# Heated electrostatic chuck for 300 mm wafers

**Who and why**
- For makers of vacuum deposition and etch tools. It holds one wafer flat and heats it, without touching the wafer's front.
- 200 a year.

**Wafer**
- 300 × 0.775 mm. It overhangs its seat by 1 to 4 mm all round, to shield the seat from plasma.
- Grip of at least 500 N at 400 to 500 °C.
- Argon at 5 mbar behind the wafer; loss under 5 sccm.

**Heat**
- Works from 20 to 500 °C; seat even within ±5 K at 500 °C.
- At least 3 kW at 500 °C.
- Two independent temperature readings: control and cut-out.

**Surroundings**
- Vacuum to 10⁻⁷ mbar and argon plasma outside; air at 1 bar in the tool's hollow stem.
- Survives 200 N on the rim in handling.
- At most 330 mm across and 4 kg.

**Tool interfaces** (heights from the wafer seat; angles seen from the stem)
- Mounting face at 41 mm: six M4 screws on Ø80, at 0°, 60° and so on; a Ø4 dowel on the same circle at −30°; an O-ring between Ø86 and Ø94.
- Gas block at 67 mm: Ø8 spigot with an 8 × 2 O-ring; its clamp takes a round head Ø31 × 6.5.
- Both are cooled below 150 °C. The mounting face can take 200 W from the chuck, the gas block 30 W.
- Three Ø5 lift fingers, parallel to the axis and centred on radius 150.5 mm at −90°, 30° and 150°, raise the wafer by its edge.
- Heater supply: 208 V, held to 20 A by the tool.
- Clamping supply: outputs of up to 400 V DC to earth, of either polarity.
- Power arrives on rods with M5 ends, tightened to 1 N·m. Live metal stays 3 mm from other metal in air.

# The design

## What 500 °C in vacuum asks for

Both faces and the rim of a 300 mm disc come to about 0.15 m². At 500 °C and an emissivity of 0.8 they radiate 0.8 × 5.67×10⁻⁸ × 773⁴ × 0.15 ≈ 2.4 kW, most of the 3 kW asked for. The gas lifts the wafer with 500 Pa × π × 0.145² = 33 N, far below the 500 N of grip. Air in the stem pushes on the disc with 0.1 MPa × π × 34² = 363 N. The harder problem is joining a hot insulating plate to cooled metal without cracking it, leaking or losing its heat.

## A ceramic body with its seam under the wafer

A metal plate would need an insulating coat that survives 500 °C on a base that grows two or three times as much. Alumina insulates, but at 500 °C it conducts only about 10 W/m·K. If all 3.4 kW left through the seat, the 3.5 mm above the heater would drop 48,000 × 0.0035 / 10 = 17 K. Aluminium nitride, at about 80 W/m·K, drops 2 K, so I use it.

The conductors must be buried. Firing printed films and ceramic together gives one body, but the shrinkage of both has to be matched. At 200 a year I prefer plates already fired and ground, bonded round metal foils with an insulating glaze. Full-width plates would leave seams on the rim, in the plasma. Instead a 3 mm core sits in a recess in the disc, and a 0.5 mm seat plate covers the core and the joint round it. The plates' only outside seam is at the foot of the seat, under the wafer's overhang.

The disc is Ø300, and 12.5 mm thick with the seat. Each further millimetre would add 0.23 kg. Three notches, 6 wide and 2.7 deep, leave the lift fingers 0.5 mm at each side.

## Gripping a hot wafer

One electrode would need plasma to close its circuit. Two half-moons, fed with +400 and −400 V, grip without it. They are molybdenum foil, 0.05 thick, Ø282 and 5 mm apart.

The seat plate is a grade that conducts slightly when hot, so charge gathers at its surface and nearly the whole voltage stands across the gap to the wafer. With 8 µm pads the pull is 8.85×10⁻¹² × 400² / (2 × (8×10⁻⁶)²) = 11 kPa. Over the 0.056 m² of open gap above the electrodes that makes 620 N. Disc and core are a grade that still insulates at 500 °C.

The 580 pads and the seal band are a sputtered titanium film. Argon enters by a Ø1.5 port and spreads along six radial and two ring grooves, 1 wide and 0.2 deep. The radial grooves pass between the pads: rings of 100, 40 and 38 would put a dozen pads in their way, so those rings have 102, 42 and 36. The seal band outside them is 1.4 mm wide. The seat is Ø294, so the wafer overhangs by 3 mm.

## One heater track

Two zones would trim the edge separately but need at least one more live terminal. I take one zone and place the arcs closer where heat escapes: 8 mm apart over the sleeve and 7 mm at the rim, against 14 mm midway.

The track is molybdenum foil, 1.6 × 0.05 mm and 5.6 m long. At 500 °C its resistance is 1.8×10⁻⁷ × 5.6 / 8×10⁻⁸ ≈ 12.6 Ω, which gives 208² / 12.6 ≈ 3.4 kW at 16.5 A. Cold it is only 3.8 Ω, so the tool's 20 A limit governs the warm-up.

## Holding the disc without cooling it

A ceramic tube of the same bore with a 3 mm wall would conduct 80 × 669×10⁻⁶ × 350 / 0.022 ≈ 850 W into the mounting face. A stainless sleeve conducts less but grows about three times as much as the disc. Kovar grows by about 6×10⁻⁶/K against the ceramic's 5. With a 0.8 mm wall and 22 mm free length it conducts 17 × 173×10⁻⁶ × 350 / 0.022 ≈ 47 W.

The sleeve's Ø91 flange is brazed to the disc with silver-copper, which is soft enough to yield. A 6 mm aluminium nitride ring brazed on top pulls the flange from the other side too, so it doesn't curl and peel. The Kovar mounting ring is welded to the sleeve's far end and stays 1.6 mm clear of that relief ring.

## Wires, gas and sensors through the back

Molybdenum pins, the vias, join the foils to four terminals. Each terminal is Kovar with a hollow foot, Ø4.9 with a 0.45 wall. The wall yields before it can pull on the ceramic with more than about 300 × 0.45 / 2.2 = 61 MPa, against a strength of about 300. At 1 N·m it sees 1000 / (2π × 2.2² × 0.45) ≈ 73 MPa in shear. All terminals stand on a 24 mm radius, 5.5 mm from the sleeve.

The gas post is aluminium nitride, so its joint has almost no mismatch. Drilled only Ø3 it would carry 34 W; with a Ø9 bore in its stem it carries 45 × 47.6×10⁻⁶ × 350 / 0.046 ≈ 16 W.

Two bought type K thermocouples, Ø1.5 with sprung tips, screw into M6 bosses. They are made to order, to stay short inside the sleeve. M6 keeps a live M5 rod from being screwed in there. Their holes are blind, so no air reaches the foils.

## Making 200 a year

The ceramics are pressed, fired and diamond-ground, which asks for eased edges and no threads. Foils are laser-cut, so design changes need no tooling. Vias, terminals and bosses are turned. The sleeve is spun from 1.2 mm sheet and turned to 0.8 on the tube and flange. The mounting ring is turned.

## Each furnace cooler than the last

1. With the disc recess up, stand the vias on their shoulders.
2. Paste the heater to the core and lower both over the two long vias.
3. Add the electrodes and a plain, thicker seat plate; fire the glaze at 1,500 °C.
4. Turn the disc over; braze terminals, bosses and post with gold-nickel at 970 °C.
5. Braze sleeve and relief ring at 850 °C.
6. Laser-weld the mounting ring from inside, then drill and tap it true to the rim and notches.
7. Grind the seat parallel to the mounting face, cut port and grooves, lap, and sputter the pads.
8. Screw in the thermocouples and leak-test.

## Check against the brief

- **Overhang, 1 to 4 mm:** met, 3 mm.
- **Grip, 500 N:** 620 N calculated; to be tested at 400 and 500 °C. Below about 250 °C the seat hardly conducts and doesn't grip, so the gas must stay shut.
- **Argon loss, 5 sccm:** to be tested.
- **Range, 20 to 500 °C:** partly met. It heats over the whole range, but grips only above about 250 °C. A seat that conducts enough at 20 °C would leak far too much current at 500 °C, so before release the buyer must answer: may the wafer lie ungripped and without gas below 250 °C?
- **Power, 3 kW within 20 A:** met, 3.4 kW at 16.5 A.
- **Evenness, ±5 K:** missed for now, as the heater isn't yet matched to the discs' real emissivity. I estimate ±3 K at an emissivity of 0.8, but ±7 K at 0.3. That is the price of one zone. Before release the emissivity of fired discs must be measured, and the heater arcs, above all those over the sleeve, and their bed in the core spaced to suit it; then the seat is to be tested. The model doesn't have that new spacing yet.
- **Two readings:** met. Both are taken behind the heater, so the wafer's own temperature needs calibrating.
- **Vacuum:** to be tested with helium.
- **Rim load, 200 N:** the tube sees 200 × 150 / (π × 34.4² × 0.8) ≈ 10 MPa. Local bending near the flange is higher, perhaps 85 MPa; to be tested with the braze.
- **Size and mass:** met, 300 mm and about 3.6 kg.
- **Heat into the mounting face, 200 W:** to be tested. The sleeve brings 47 W, a black ring would take up about 125 W more by radiation, and hot air in the stem adds some.
- **Heat into the gas block, 30 W:** 16 W by conduction; the total is to be tested.
- **Interfaces:** met. The mounting face lies at 41 mm, with six M4 holes on Ø80 and the Ø4 dowel hole at −30°. The post's Ø31 × 6.5 head ends at 67 mm, and the terminals are tapped M5. The O-ring land runs from Ø84.8 to Ø95.4.
- **Live metal, 3 mm:** met, 5.5 mm.

The weakest point is the silver-copper joint, with air on one side at up to 500 °C. Its life in long soaks is unknown, so this stays open: the buyer must say how many hours at 500 °C it has to last, and before release brazed samples must stay tight for that long with air at 1 bar inside. If they leak, the braze or its protection from air must change.

design.py (build123d, millimetres) builds the pieces and their assembly, and ends with product, the parts list, where each made piece names the folder of its shop programs. Its other words: bodies: what moves as one, the first standing still; joins: how the copies of a body hold; order: each copy with the way it comes from, and how far; part_of: the larger machine; yearly: how many are made in a year; spec: the ratings, loads, sizes and flows of such a product.

FILE: design.py
"""Heated bipolar electrostatic chuck for 300 mm wafers, lying on its wafer face."""
from math import asin, degrees

from build123d import *


BOND = 0.05  # gap that braze or glaze fills
FILM = 0.05
EDGE, FINE_EDGE = 0.3, 0.2

# Disc. Core and dielectric are fired apart from it and bonded in
DISC_D, DISC_T, DISC_EDGE = 300, 12.5, 0.5
NOTCHES, NOTCH_D, NOTCH_DEPTH, NOTCH_ANGLE, NOTCH_BLEND = 3, 6, 2.7, -90, 0.8  # for the tool's lift fingers
RECESS_D, CORE_PLAY, CORE_T = 286, 0.2, 3  # glaze fills the play
PORT_D = 1.5  # backside gas
SOCKET_D, SOCKET_DEPTH = 12, 4  # post, terminals and sensor bosses stand equally deep

# Wafer face: wafer chuck 300
FACE_D, PAD_D = 294, 2.8
FACE_T, FACE_EDGE, GROOVE_DEPTH = 0.5, 0.1, 0.2
PAD_H = 0.008
PAD_RINGS = [(136, 102), (126.2, 90), (116.4, 72), (106.6, 60), (96.8, 48), (80, 40), (70.2, 42), (60.4, 36)]  # radius, count; the spokes pass between pads
PAD_RINGS += [(50.6, 30), (40.8, 24), (31, 18), (21.2, 12), (11.4, 6)]
SPOKES, GROOVE_W, GROOVE_BLEND, INNER_GROOVE_R, OUTER_GROOVE_R = 6, 1, 0.8, 87, 145

# Conductors
ELECTRODE_D, ELECTRODE_GAP = 282, 5
PORT_CLEAR_D = 20  # glazed land between the gas port and the electrodes
HEATER_RINGS = [14, 34, 42, 54, 68, 82, 96, 110, 122, 133, 140]  # radii, closer where sleeve and rim draw heat
TRACK_W = 1.6
TURN_GAP = 6  # between facing hairpins
LEAD_ANGLE, LAND_D = 70, 8  # where the track leaves for its via, and the land on it
BED_PLAY = 0.4  # round each foil, filled by glaze
VIA_HOLE = 7  # wider than the terminal's hole, so that the via stands on a conical shoulder
POINT_SLOPE = 0.6  # of that shoulder: a 118 degree drill's

# Terminals and sensor bosses
TERMINAL_R, HEATER_ANGLE, SENSOR_ANGLE, ELECTRODE_ANGLE = 24, 30, 90, 150
TERMINAL_HOLE, FOOT_H, FOOT_BORE, FOOT_FLOOR = 5, 6, 4, 0.5  # the hollow foot yields, and pulls on the ceramic with 60 MPa at most
BOSS_D, BOSS_H, BOSS_TAPPED, BOSS_DRILLED = 9, 11, 7.5, 9.2
ROD_THREAD, ROD_PITCH = 5, 0.8  # M5, for the nickel rods that lead to the cool end of the tool's stem, 1 N m

# Sensors: one controls, the other cuts out. Their holes are blind, so no air reaches the foils
PROBE_D, SHEATH_HOLE, PROBE_THREAD, PROBE_PITCH, PROBE_THREAD_L = 1.5, 2.5, 6, 1, 6  # M6, so that a live rod finds no thread here
PROBE_PRELOAD = 2  # the tip is pushed in this far
PROBE_AF, PROBE_HEX_H, STUD_DS, STUD_H, STUD_PITCH = 10, 4, (2, 2.5), 4, 5.5  # unequal studs tell plus from minus

# Mount
FLANGE_D, WALL = 91, 0.8
SHEET, BEND_R = 1.2, 1.5  # the sleeve is spun thick, then turned outside and on both braze faces
RELIEF_D, RELIEF_H, RELIEF_EDGE = 88.5, 6, 0.5
RELIEF_BORE = 72  # backs the flange right up to its bend
RING_D, RING_BORE, RING_H, RING_TOP, LIP_H = 96, 68, 20, 41, 5
SEAT_H, SEAT_PLAY, RING_CLEAR_D = 0.5, 0.2, 72  # the weld melts the whole seat; below it the sleeve is free to flex
BOLTS, BOLT_CIRCLE, BOLT_D, BOLT_SINK = 6, 80, 4, 4.8  # M4, for the tool's stem
BOLT_CORE, BOLT_TAPPED, BOLT_DRILLED = 3.3, 8, 11
DOWEL_D, DOWEL_ANGLE = 4, -30
DOWEL_DEPTH = 6

HEAD_D, HEAD_H, POST_TOP, POST_FILLET = 31, 6.5, 67, 1
POST_BORE, STEM_BORE, STEM_BORE_L = 3, 9, 50  # the thin stem holds back the disc's heat
SEAL_D, SEAL_DEPTH = 13.5, 1.5  # for an 8 x 2 O-ring on the 8 mm spigot of the tool's cooled gas block, which clamps the head

CORE_Z = FACE_T + BOND
FLOOR_Z = CORE_Z + CORE_T + BOND
PASTE = BOND / 2  # metallising and paste on each side of a foil
ELECTRODE_Z, HEATER_Z = FACE_T + PASTE, FLOOR_Z - PASTE - FILM
SOCKET_Z = DISC_T - SOCKET_DEPTH
VIA_H, HEATER_VIA_H = (SOCKET_Z - (z + FILM + PASTE) for z in (ELECTRODE_Z, HEATER_Z))
TERMINAL_H = FOOT_H + BOSS_H
NOTCH_R = (DISC_D + NOTCH_D) / 2 - NOTCH_DEPTH
SLEEVE_Z = DISC_T + BOND
SLEEVE_H = RING_TOP - LIP_H - SLEEVE_Z
SLEEVE_D = RING_BORE + 2 * WALL
SKIM = (SHEET - WALL) / 2
SEAT_D = SLEEVE_D + SEAT_PLAY
POST_H = POST_TOP - SOCKET_Z
CORE_D = RECESS_D - CORE_PLAY
STEM_D, FOOT_D, VIA_D = (hole - 2 * BOND for hole in (SOCKET_D, TERMINAL_HOLE, VIA_HOLE))
SHOULDER_H, VIA_NOSE_H = (POINT_SLOPE * (d - TERMINAL_HOLE) / 2 for d in (VIA_HOLE, VIA_D))
UP = (Align.CENTER, Align.CENTER, Align.MIN)
DOWN = (Align.CENTER, Align.CENTER, Align.MAX)


def polar(radius, angle):
    return Vector(radius, 0).rotate(Axis.Z, angle)


PADS_AT = [polar(radius, (k + 0.5) * 360 / count) for radius, count in PAD_RINGS for k in range(count)]
HEATER_AT = [polar(TERMINAL_R, side * HEATER_ANGLE) for side in (1, -1)]
ELECTRODE_AT = [polar(TERMINAL_R, side * ELECTRODE_ANGLE) for side in (1, -1)]
SENSOR_AT = [polar(TERMINAL_R, side * SENSOR_ANGLE) for side in (1, -1)]
BOLT_AT = [polar(BOLT_CIRCLE / 2, k * 360 / BOLTS) for k in range(BOLTS)]
DOWEL_AT = polar(BOLT_CIRCLE / 2, DOWEL_ANGLE)


def level(z, *places):
    return [place + (0, 0, z) for place in places]


def half_moon(play=0):
    with BuildSketch() as moon:
        Circle(ELECTRODE_D / 2 + play)
        Circle(PORT_CLEAR_D / 2 - play, mode=Mode.SUBTRACT)
        split(bisect_by=Plane.ZX.offset(ELECTRODE_GAP / 2 - play))
    return moon.sketch


def heater_track(play=0):
    """Half rings joined by hairpins: outward on one side of the x axis, and back on the other."""
    with BuildSketch() as track:
        with BuildLine():
            end = polar(HEATER_RINGS[0], LEAD_ANGLE)
            TangentArc(end, HEATER_AT[0], tangent=polar(1, LEAD_ANGLE - 90))
            for ring, (r, next_r) in enumerate(zip(HEATER_RINGS, HEATER_RINGS[1:])):
                short = degrees(asin((next_r - r + TURN_GAP) / (next_r + r)))
                angle = short if ring % 2 else 180 - short
                arc = ThreePointArc(end, (0, r), polar(r, angle))
                end = polar(next_r, angle)
                TangentArc(arc @ 1, end, tangent=arc % 1)
            ThreePointArc(end, (0, end.length), (-end.length, 0))
        trace(line_width=TRACK_W + 2 * play)
        with Locations(HEATER_AT[0]):
            Circle(LAND_D / 2 + play)
        mirror(about=Plane.XZ)
    return track.sketch


def notched_plate(stock=0):
    with BuildPart() as plate:
        with BuildSketch(Plane.XY.offset(CORE_Z - stock).rotated((0, 0, NOTCH_ANGLE))) as outline:
            Circle(DISC_D / 2 + stock)
            with PolarLocations(NOTCH_R, NOTCHES):
                Circle(NOTCH_D / 2, mode=Mode.SUBTRACT)
            fillet(outline.vertices(), NOTCH_BLEND + stock)
        extrude(amount=DISC_T - CORE_Z + 2 * stock)
        chamfer(plate.edges().group_by(Axis.Z)[-1], DISC_EDGE + stock)
        chamfer(plate.edges().group_by(Axis.Z)[0], FINE_EDGE + stock)
    return plate.part


def make_disc():
    with BuildPart() as disc:
        add(notched_plate())
        Cylinder(RECESS_D / 2, FLOOR_Z, align=UP, mode=Mode.SUBTRACT)
        fillet(disc.edges(Select.LAST).sort_by(Axis.Z)[-1], EDGE)
        with Locations((0, 0, DISC_T)):
            CounterBoreHole(POST_BORE / 2, SOCKET_D / 2, SOCKET_DEPTH)
        with Locations(level(DISC_T, *HEATER_AT, *ELECTRODE_AT, *SENSOR_AT)):
            CounterSinkHole(TERMINAL_HOLE / 2, TERMINAL_HOLE / 2 + EDGE, SOCKET_DEPTH, 90)
        with Locations(level(SOCKET_Z - SHOULDER_H, *HEATER_AT, *ELECTRODE_AT)):
            Cylinder(VIA_HOLE / 2, SOCKET_Z, align=DOWN, mode=Mode.SUBTRACT)
            Cone(VIA_HOLE / 2, TERMINAL_HOLE / 2, SHOULDER_H, align=UP, mode=Mode.SUBTRACT)
    return disc.part


def make_core(rim_stock=0):
    with BuildPart() as core:
        Cylinder(CORE_D / 2 + rim_stock, CORE_T, align=UP)
        chamfer(core.edges().sort_by(Axis.Z)[-1], DISC_EDGE)
        with BuildSketch():  # beds of the electrodes
            with PolarLocations(0, 2):
                add(half_moon(BED_PLAY))
        with BuildSketch(Plane.XY.offset(CORE_T - FILM)):  # bed of the heater
            add(heater_track(BED_PLAY))
        extrude(amount=FILM, mode=Mode.SUBTRACT)
        Hole(PORT_D / 2)
        with Locations(level(CORE_T, *ELECTRODE_AT)):
            CounterSinkHole((VIA_HOLE + CORE_PLAY) / 2, VIA_HOLE / 2 + DISC_EDGE, counter_sink_angle=90)
    return core.part


def make_dielectric():
    with BuildPart() as plate:
        Cylinder(FACE_D / 2, FACE_T, align=UP)
        chamfer(plate.edges().sort_by(Axis.Z)[0], FACE_EDGE)
        with BuildSketch():  # gas gap round the pads, inside the seal band
            Circle(OUTER_GROOVE_R)
            with Locations(PADS_AT):
                Circle(PAD_D / 2, mode=Mode.SUBTRACT)
        extrude(amount=PAD_H, mode=Mode.SUBTRACT)
        with BuildSketch() as grooves:
            for radius in (OUTER_GROOVE_R, INNER_GROOVE_R):
                Circle(radius + GROOVE_W / 2)
                Circle(radius - GROOVE_W / 2, mode=Mode.SUBTRACT)
            with PolarLocations(OUTER_GROOVE_R / 2, SPOKES):
                Rectangle(OUTER_GROOVE_R, GROOVE_W)
            fillet(grooves.edges().filter_by(GeomType.LINE).vertices(), GROOVE_BLEND)
        extrude(amount=GROOVE_DEPTH, mode=Mode.SUBTRACT)
        Hole(PORT_D / 2)
    return plate.part


def make_electrode():
    with BuildPart() as electrode:
        extrude(half_moon(), FILM)
    return electrode.part


def make_heater():
    with BuildPart() as heater:
        with BuildSketch():
            add(heater_track())
        extrude(amount=FILM)
    return heater.part


def make_via(height=VIA_H):
    with BuildPart() as via:
        with Locations((0, 0, -VIA_NOSE_H)):
            Cylinder(VIA_D / 2, height - VIA_NOSE_H, align=DOWN)
            Cone(VIA_D / 2, TERMINAL_HOLE / 2, VIA_NOSE_H, align=UP)
        chamfer(via.edges().sort_by(Axis.Z)[0], FINE_EDGE)
    return via.part


def make_heater_via():
    return make_via(HEATER_VIA_H)


def tapped_cup(thread, pitch):
    with BuildPart() as cup:
        Cylinder(FOOT_D / 2, FOOT_H, align=UP)
        with Locations((0, 0, TERMINAL_H)):
            Cylinder(BOSS_D / 2, BOSS_H, align=DOWN)
            rims = cup.edges().sort_by(Axis.Z)
            chamfer([rims[0], rims[-1]], FINE_EDGE)
            CounterBoreHole(FOOT_BORE / 2, (thread - pitch) / 2, BOSS_DRILLED, TERMINAL_H - FOOT_FLOOR)
            Hole(thread / 2, BOSS_TAPPED)
    return cup.part


def make_terminal():
    return tapped_cup(ROD_THREAD, ROD_PITCH)


def make_sensor_boss():
    with BuildPart() as boss:
        add(tapped_cup(PROBE_THREAD, PROBE_PITCH))
        Hole(SHEATH_HOLE / 2)
    return boss.part


def make_thermocouple():
    with BuildPart() as probe:
        Cylinder(PROBE_D / 2, TERMINAL_H, align=DOWN)
        Cylinder(PROBE_THREAD / 2, PROBE_THREAD_L, align=DOWN)
        with BuildSketch():
            RegularPolygon(PROBE_AF / 2, 6, major_radius=False)
        extrude(amount=PROBE_HEX_H)
        for side, stud_d in zip((1, -1), STUD_DS):
            with Locations((side * STUD_PITCH / 2, 0, PROBE_HEX_H)):
                Cylinder(stud_d / 2, STUD_H, align=UP)
    return probe.part


def make_sleeve():
    with BuildPart() as sleeve:
        with BuildSketch(Plane.XZ) as section:
            with Locations((RING_BORE / 2, -SKIM)):
                Rectangle((FLANGE_D - RING_BORE) / 2, WALL + SKIM, align=Align.MIN)
                Rectangle(WALL, SLEEVE_H + SKIM, align=Align.MIN)
            fillet(section.vertices().sort_by_distance((SLEEVE_D / 2, WALL))[0], BEND_R)
            fillet(section.vertices().sort_by_distance((RING_BORE / 2, -SKIM))[0], BEND_R + SHEET)
        revolve()
        split(bisect_by=Plane.XY)  # the faced side of the flange
    return sleeve.part


def make_relief_ring():
    with BuildPart() as ring:
        Cylinder(RELIEF_D / 2, RELIEF_H, align=UP)
        Hole(RELIEF_BORE / 2)
        chamfer(ring.edges().filter_by(GeomType.CIRCLE), RELIEF_EDGE)
    return ring.part


def make_mounting_ring():
    with BuildPart() as ring:
        Cylinder(RING_D / 2, RING_H, align=UP)
        Hole(RING_BORE / 2)
        Hole(SEAT_D / 2, RING_H - LIP_H)
        Hole(RING_CLEAR_D / 2, RING_H - LIP_H - SEAT_H)
        rims = ring.edges().group_by(Axis.Z)
        chamfer(rims[0] + rims[-1], EDGE)
        with Locations(level(RING_H, *BOLT_AT)):
            CounterSinkHole(BOLT_D / 2, BOLT_SINK / 2, BOLT_TAPPED, 90)
            Hole(BOLT_CORE / 2, BOLT_DRILLED)
        with Locations(level(RING_H, DOWEL_AT)):
            Hole(DOWEL_D / 2, DOWEL_DEPTH)
    return ring.part


def make_gas_post():
    with BuildPart() as post:
        Cylinder(STEM_D / 2, POST_H, align=UP)
        with Locations((0, 0, POST_H)):
            Cylinder(HEAD_D / 2, HEAD_H, align=DOWN)
        stem, head = post.edges().filter_by(GeomType.CIRCLE).group_by(SortBy.RADIUS)
        foot, neck = stem.sort_by(Axis.Z)
        fillet(neck, POST_FILLET)
        chamfer([foot, *head], EDGE)
        Hole(STEM_BORE / 2, STEM_BORE_L)
        fillet(post.edges(Select.LAST).sort_by(Axis.Z)[-1], POST_FILLET)
        with Locations((0, 0, POST_H)):
            CounterBoreHole(POST_BORE / 2, SEAL_D / 2, SEAL_DEPTH)
    return post.part


if __name__ == "__main__":
    electrode, via, heater_via = make_electrode(), make_via(), make_heater_via()
    terminal, boss, probe = make_terminal(), make_sensor_boss(), make_thermocouple()
    assembly = Compound(children=[
        Location() * make_disc(),  # Disc-1
        Location((0, 0, HEATER_Z)) * make_heater(),  # Heater-1
        Location((0, 0, CORE_Z)) * make_core(),  # Core-1
        *[Location(at) * via for at in level(SOCKET_Z, *ELECTRODE_AT)],  # Via
        *[Location(at) * heater_via for at in level(SOCKET_Z, *HEATER_AT)],  # Heater via
        *[Location((0, 0, ELECTRODE_Z), turn) * electrode for turn in (0, 180)],  # Electrode
        Location() * make_dielectric(),  # Dielectric-1
        *[Location(at) * terminal for at in level(SOCKET_Z, *ELECTRODE_AT, *HEATER_AT)],  # Terminal
        *[Location(at) * boss for at in level(SOCKET_Z, *SENSOR_AT)],  # Sensor boss
        Location((0, 0, SOCKET_Z)) * make_gas_post(),  # Gas post-1
        Location((0, 0, SLEEVE_Z)) * make_sleeve(),  # Sleeve-1
        Location((0, 0, SLEEVE_Z + WALL + BOND)) * make_relief_ring(),  # Relief ring-1
        Location((0, 0, RING_TOP - RING_H)) * make_mounting_ring(),  # Mounting ring-1
        *[Location(at) * probe for at in level(SOCKET_Z + TERMINAL_H, *SENSOR_AT)],  # Thermocouple
    ])

CERAMIC = {"material": "ceramic AlN", "finish": "#c2b7a6 ceramic"}
KOVAR = {"material": "nickel alloy Kovar", "finish": "nickel"}
MOLYBDENUM = {"material": "molybdenum", "finish": "molybdenum"}
ABOVE = {"from": [0, 0, 1], "travel": 70}
BELOW = {"from": [0, 0, -1], "travel": 20}
TERMINALS = [f"Terminal-{k}" for k in (1, 2, 3, 4)]
VIAS = ["Via-1", "Via-2", "Heater via-1", "Heater via-2"]
BOSSES = ["Sensor boss-1", "Sensor boss-2"]

product = {
    "name": "300 mm heated ceramic electrostatic chuck",
    "yearly": 200,
    "part_of": "wafer process chamber",
    "pieces": {
        # Disc and core are the magnesia-doped grade, over 1e9 ohm cm at 500 C; only the dielectric conducts when hot
        "Disc": {"folder": "disc", **CERAMIC},
        "Core": {"folder": "core", **CERAMIC},
        "Dielectric": {"folder": "dielectric", **CERAMIC, "finish": "#adaea8 ceramic"},
        "Heater": {"folder": "heater", **MOLYBDENUM},
        "Electrode": {"folder": "electrode", **MOLYBDENUM},
        "Via": {"folder": "via", **MOLYBDENUM},
        "Heater via": {"folder": "heater_via", **MOLYBDENUM},
        "Terminal": {"folder": "terminal", **KOVAR},
        "Sensor boss": {"folder": "sensor_boss", **KOVAR},
        "Gas post": {"folder": "gas_post", **CERAMIC},  # the grade without yttria, about 45 W/m K
        "Sleeve": {"folder": "sleeve", **KOVAR},  # its weld end is bare
        "Relief ring": {"folder": "relief_ring", **CERAMIC},
        "Mounting ring": {"folder": "mounting_ring", **KOVAR, "finish": "stainless"},
        # Made to order, since stock probes are too long to stay inside the sleeve
        "Thermocouple": {"bought": f"temperature probe K, {PROBE_D} x {TERMINAL_H + PROBE_PRELOAD} free, insulated tip on an Inconel spring with 3 of travel, M6, studs M2 and M2.5 in ceramic, 600 C",
                         "material": "stainless steel", "finish": "stainless", "grams": 4,
                         "threads": [{"male": True, "d": PROBE_THREAD, "pitch": PROBE_PITCH, "from": [0, 0, 0], "to": [0, 0, -PROBE_THREAD_L]}]},
    },
    "bodies": {"chuck": ["Disc-1"]},
    "joins": [
        # No adhesive: an insulating glaze, fired at 1500 C before any brazing, in place of co-firing
        ["Core-1", "Disc-1", "glue"], ["Dielectric-1", "Core-1", "glue"], ["Dielectric-1", "Disc-1", "glue"],
        # Molybdenum paste, sintered in that same firing, passes heat and clamping current at the foils
        *[[f"Electrode-{k}", other, "braze"] for k in (1, 2) for other in ("Dielectric-1", "Core-1", f"Via-{k}")],
        *[["Heater-1", other, "braze"] for other in ("Core-1", "Disc-1", *VIAS[2:])],
        *[[copy, "Disc-1", "braze"] for copy in VIAS],
        # Gold-nickel at 970 C, which the next furnace doesn't melt; terminals 1 and 2 clamp, 3 and 4 heat
        *[[copy, other, "braze"] for copy, other in zip(TERMINALS, VIAS)],
        *[[copy, "Disc-1", "braze"] for copy in [*TERMINALS, *BOSSES, "Gas post-1"]],
        # Silver-copper at 850 C, soft enough to yield between the wide flange and the ceramic
        ["Sleeve-1", "Disc-1", "braze"], ["Relief ring-1", "Sleeve-1", "braze"],
        ["Mounting ring-1", "Sleeve-1", "weld"],  # by laser, all round inside the bore
    ],
    "order": [
        {"put": ["Disc-1"]},  # lies recess up until the glaze is fired, and is then turned over
        {"put": VIAS, **BELOW},
        # The heater is pasted into its open bed, and then its carrier film is peeled off
        {"group": "core", "steps": [{"put": ["Core-1"]}, {"put": ["Heater-1"], **ABOVE}]},
        {"put": ["@core"], **BELOW},  # keyed by the two long vias
        {"put": ["Electrode-1", "Electrode-2"], **BELOW},
        {"put": ["Dielectric-1"], **BELOW},  # a plain plate, centred by the firing jig; it is thinned and patterned after the weld
        {"put": [*TERMINALS, *BOSSES], **ABOVE},
        {"put": ["Gas post-1"], **ABOVE},
        {"put": ["Sleeve-1"], **ABOVE},  # a weighted graphite jig on the disc's rim centres it and the relief ring
        {"put": ["Relief ring-1"], **ABOVE},
        {"put": ["Mounting ring-1"], **ABOVE},  # after the last furnace; its holes are then drilled true to rim and notches
        {"put": ["Thermocouple-1", "Thermocouple-2"], **ABOVE},
    ],
    "spec": {
        # The tool brings the rods, leads, 25 A fuse, cut-out, gas valve and O-rings, and earths the ring by its bolts
        # Its phase-angle controller holds the heater to 20 A and 40 K a minute all the way from cold
        "size": [DISC_D, DISC_D, POST_TOP], "grams": 3600, "wafer": 300,
        "range_c": [20, 500],  # it clamps only from about 250 C, where the dielectric begins to conduct; below that the gas stays shut
        "volts": 208, "watts": 3400, "hot": {"Heater-1": 520},  # the heater's; the electrodes take +-400 V DC besides
        "mates": [["Dielectric-1", "wafer chuck 300", [0, 0, 0], [0, 0, -1]], ["Mounting ring-1", f"PCD {BOLT_CIRCLE}"],
                  ["Gas post-1", "O-ring seat 8 x 2", [0, 0, POST_TOP], [0, 0, 1]], *[[copy, f"M{ROD_THREAD}"] for copy in TERMINALS]],
        "vacuum": ["Disc-1", "Dielectric-1", "Sleeve-1", "Relief ring-1", "Mounting ring-1"], "mbar": 1e-7, "bake_c": 500, "bar": 1,  # the disc bakes; the tool keeps ring and post head under 150 C
        "wetted": ["Dielectric-1", "Core-1", "Disc-1", "Gas post-1"], "meets": ["Ar", "Ar plasma"],
        "loads": [{"in": "Sleeve-1", "bar": 1}],
        "flows": [{"of": "argon", "bar": 0.005, "in": [0, 0, POST_TOP - 1], "out": [0, 0, GROOVE_DEPTH], "bore": PORT_D}],
    },
}
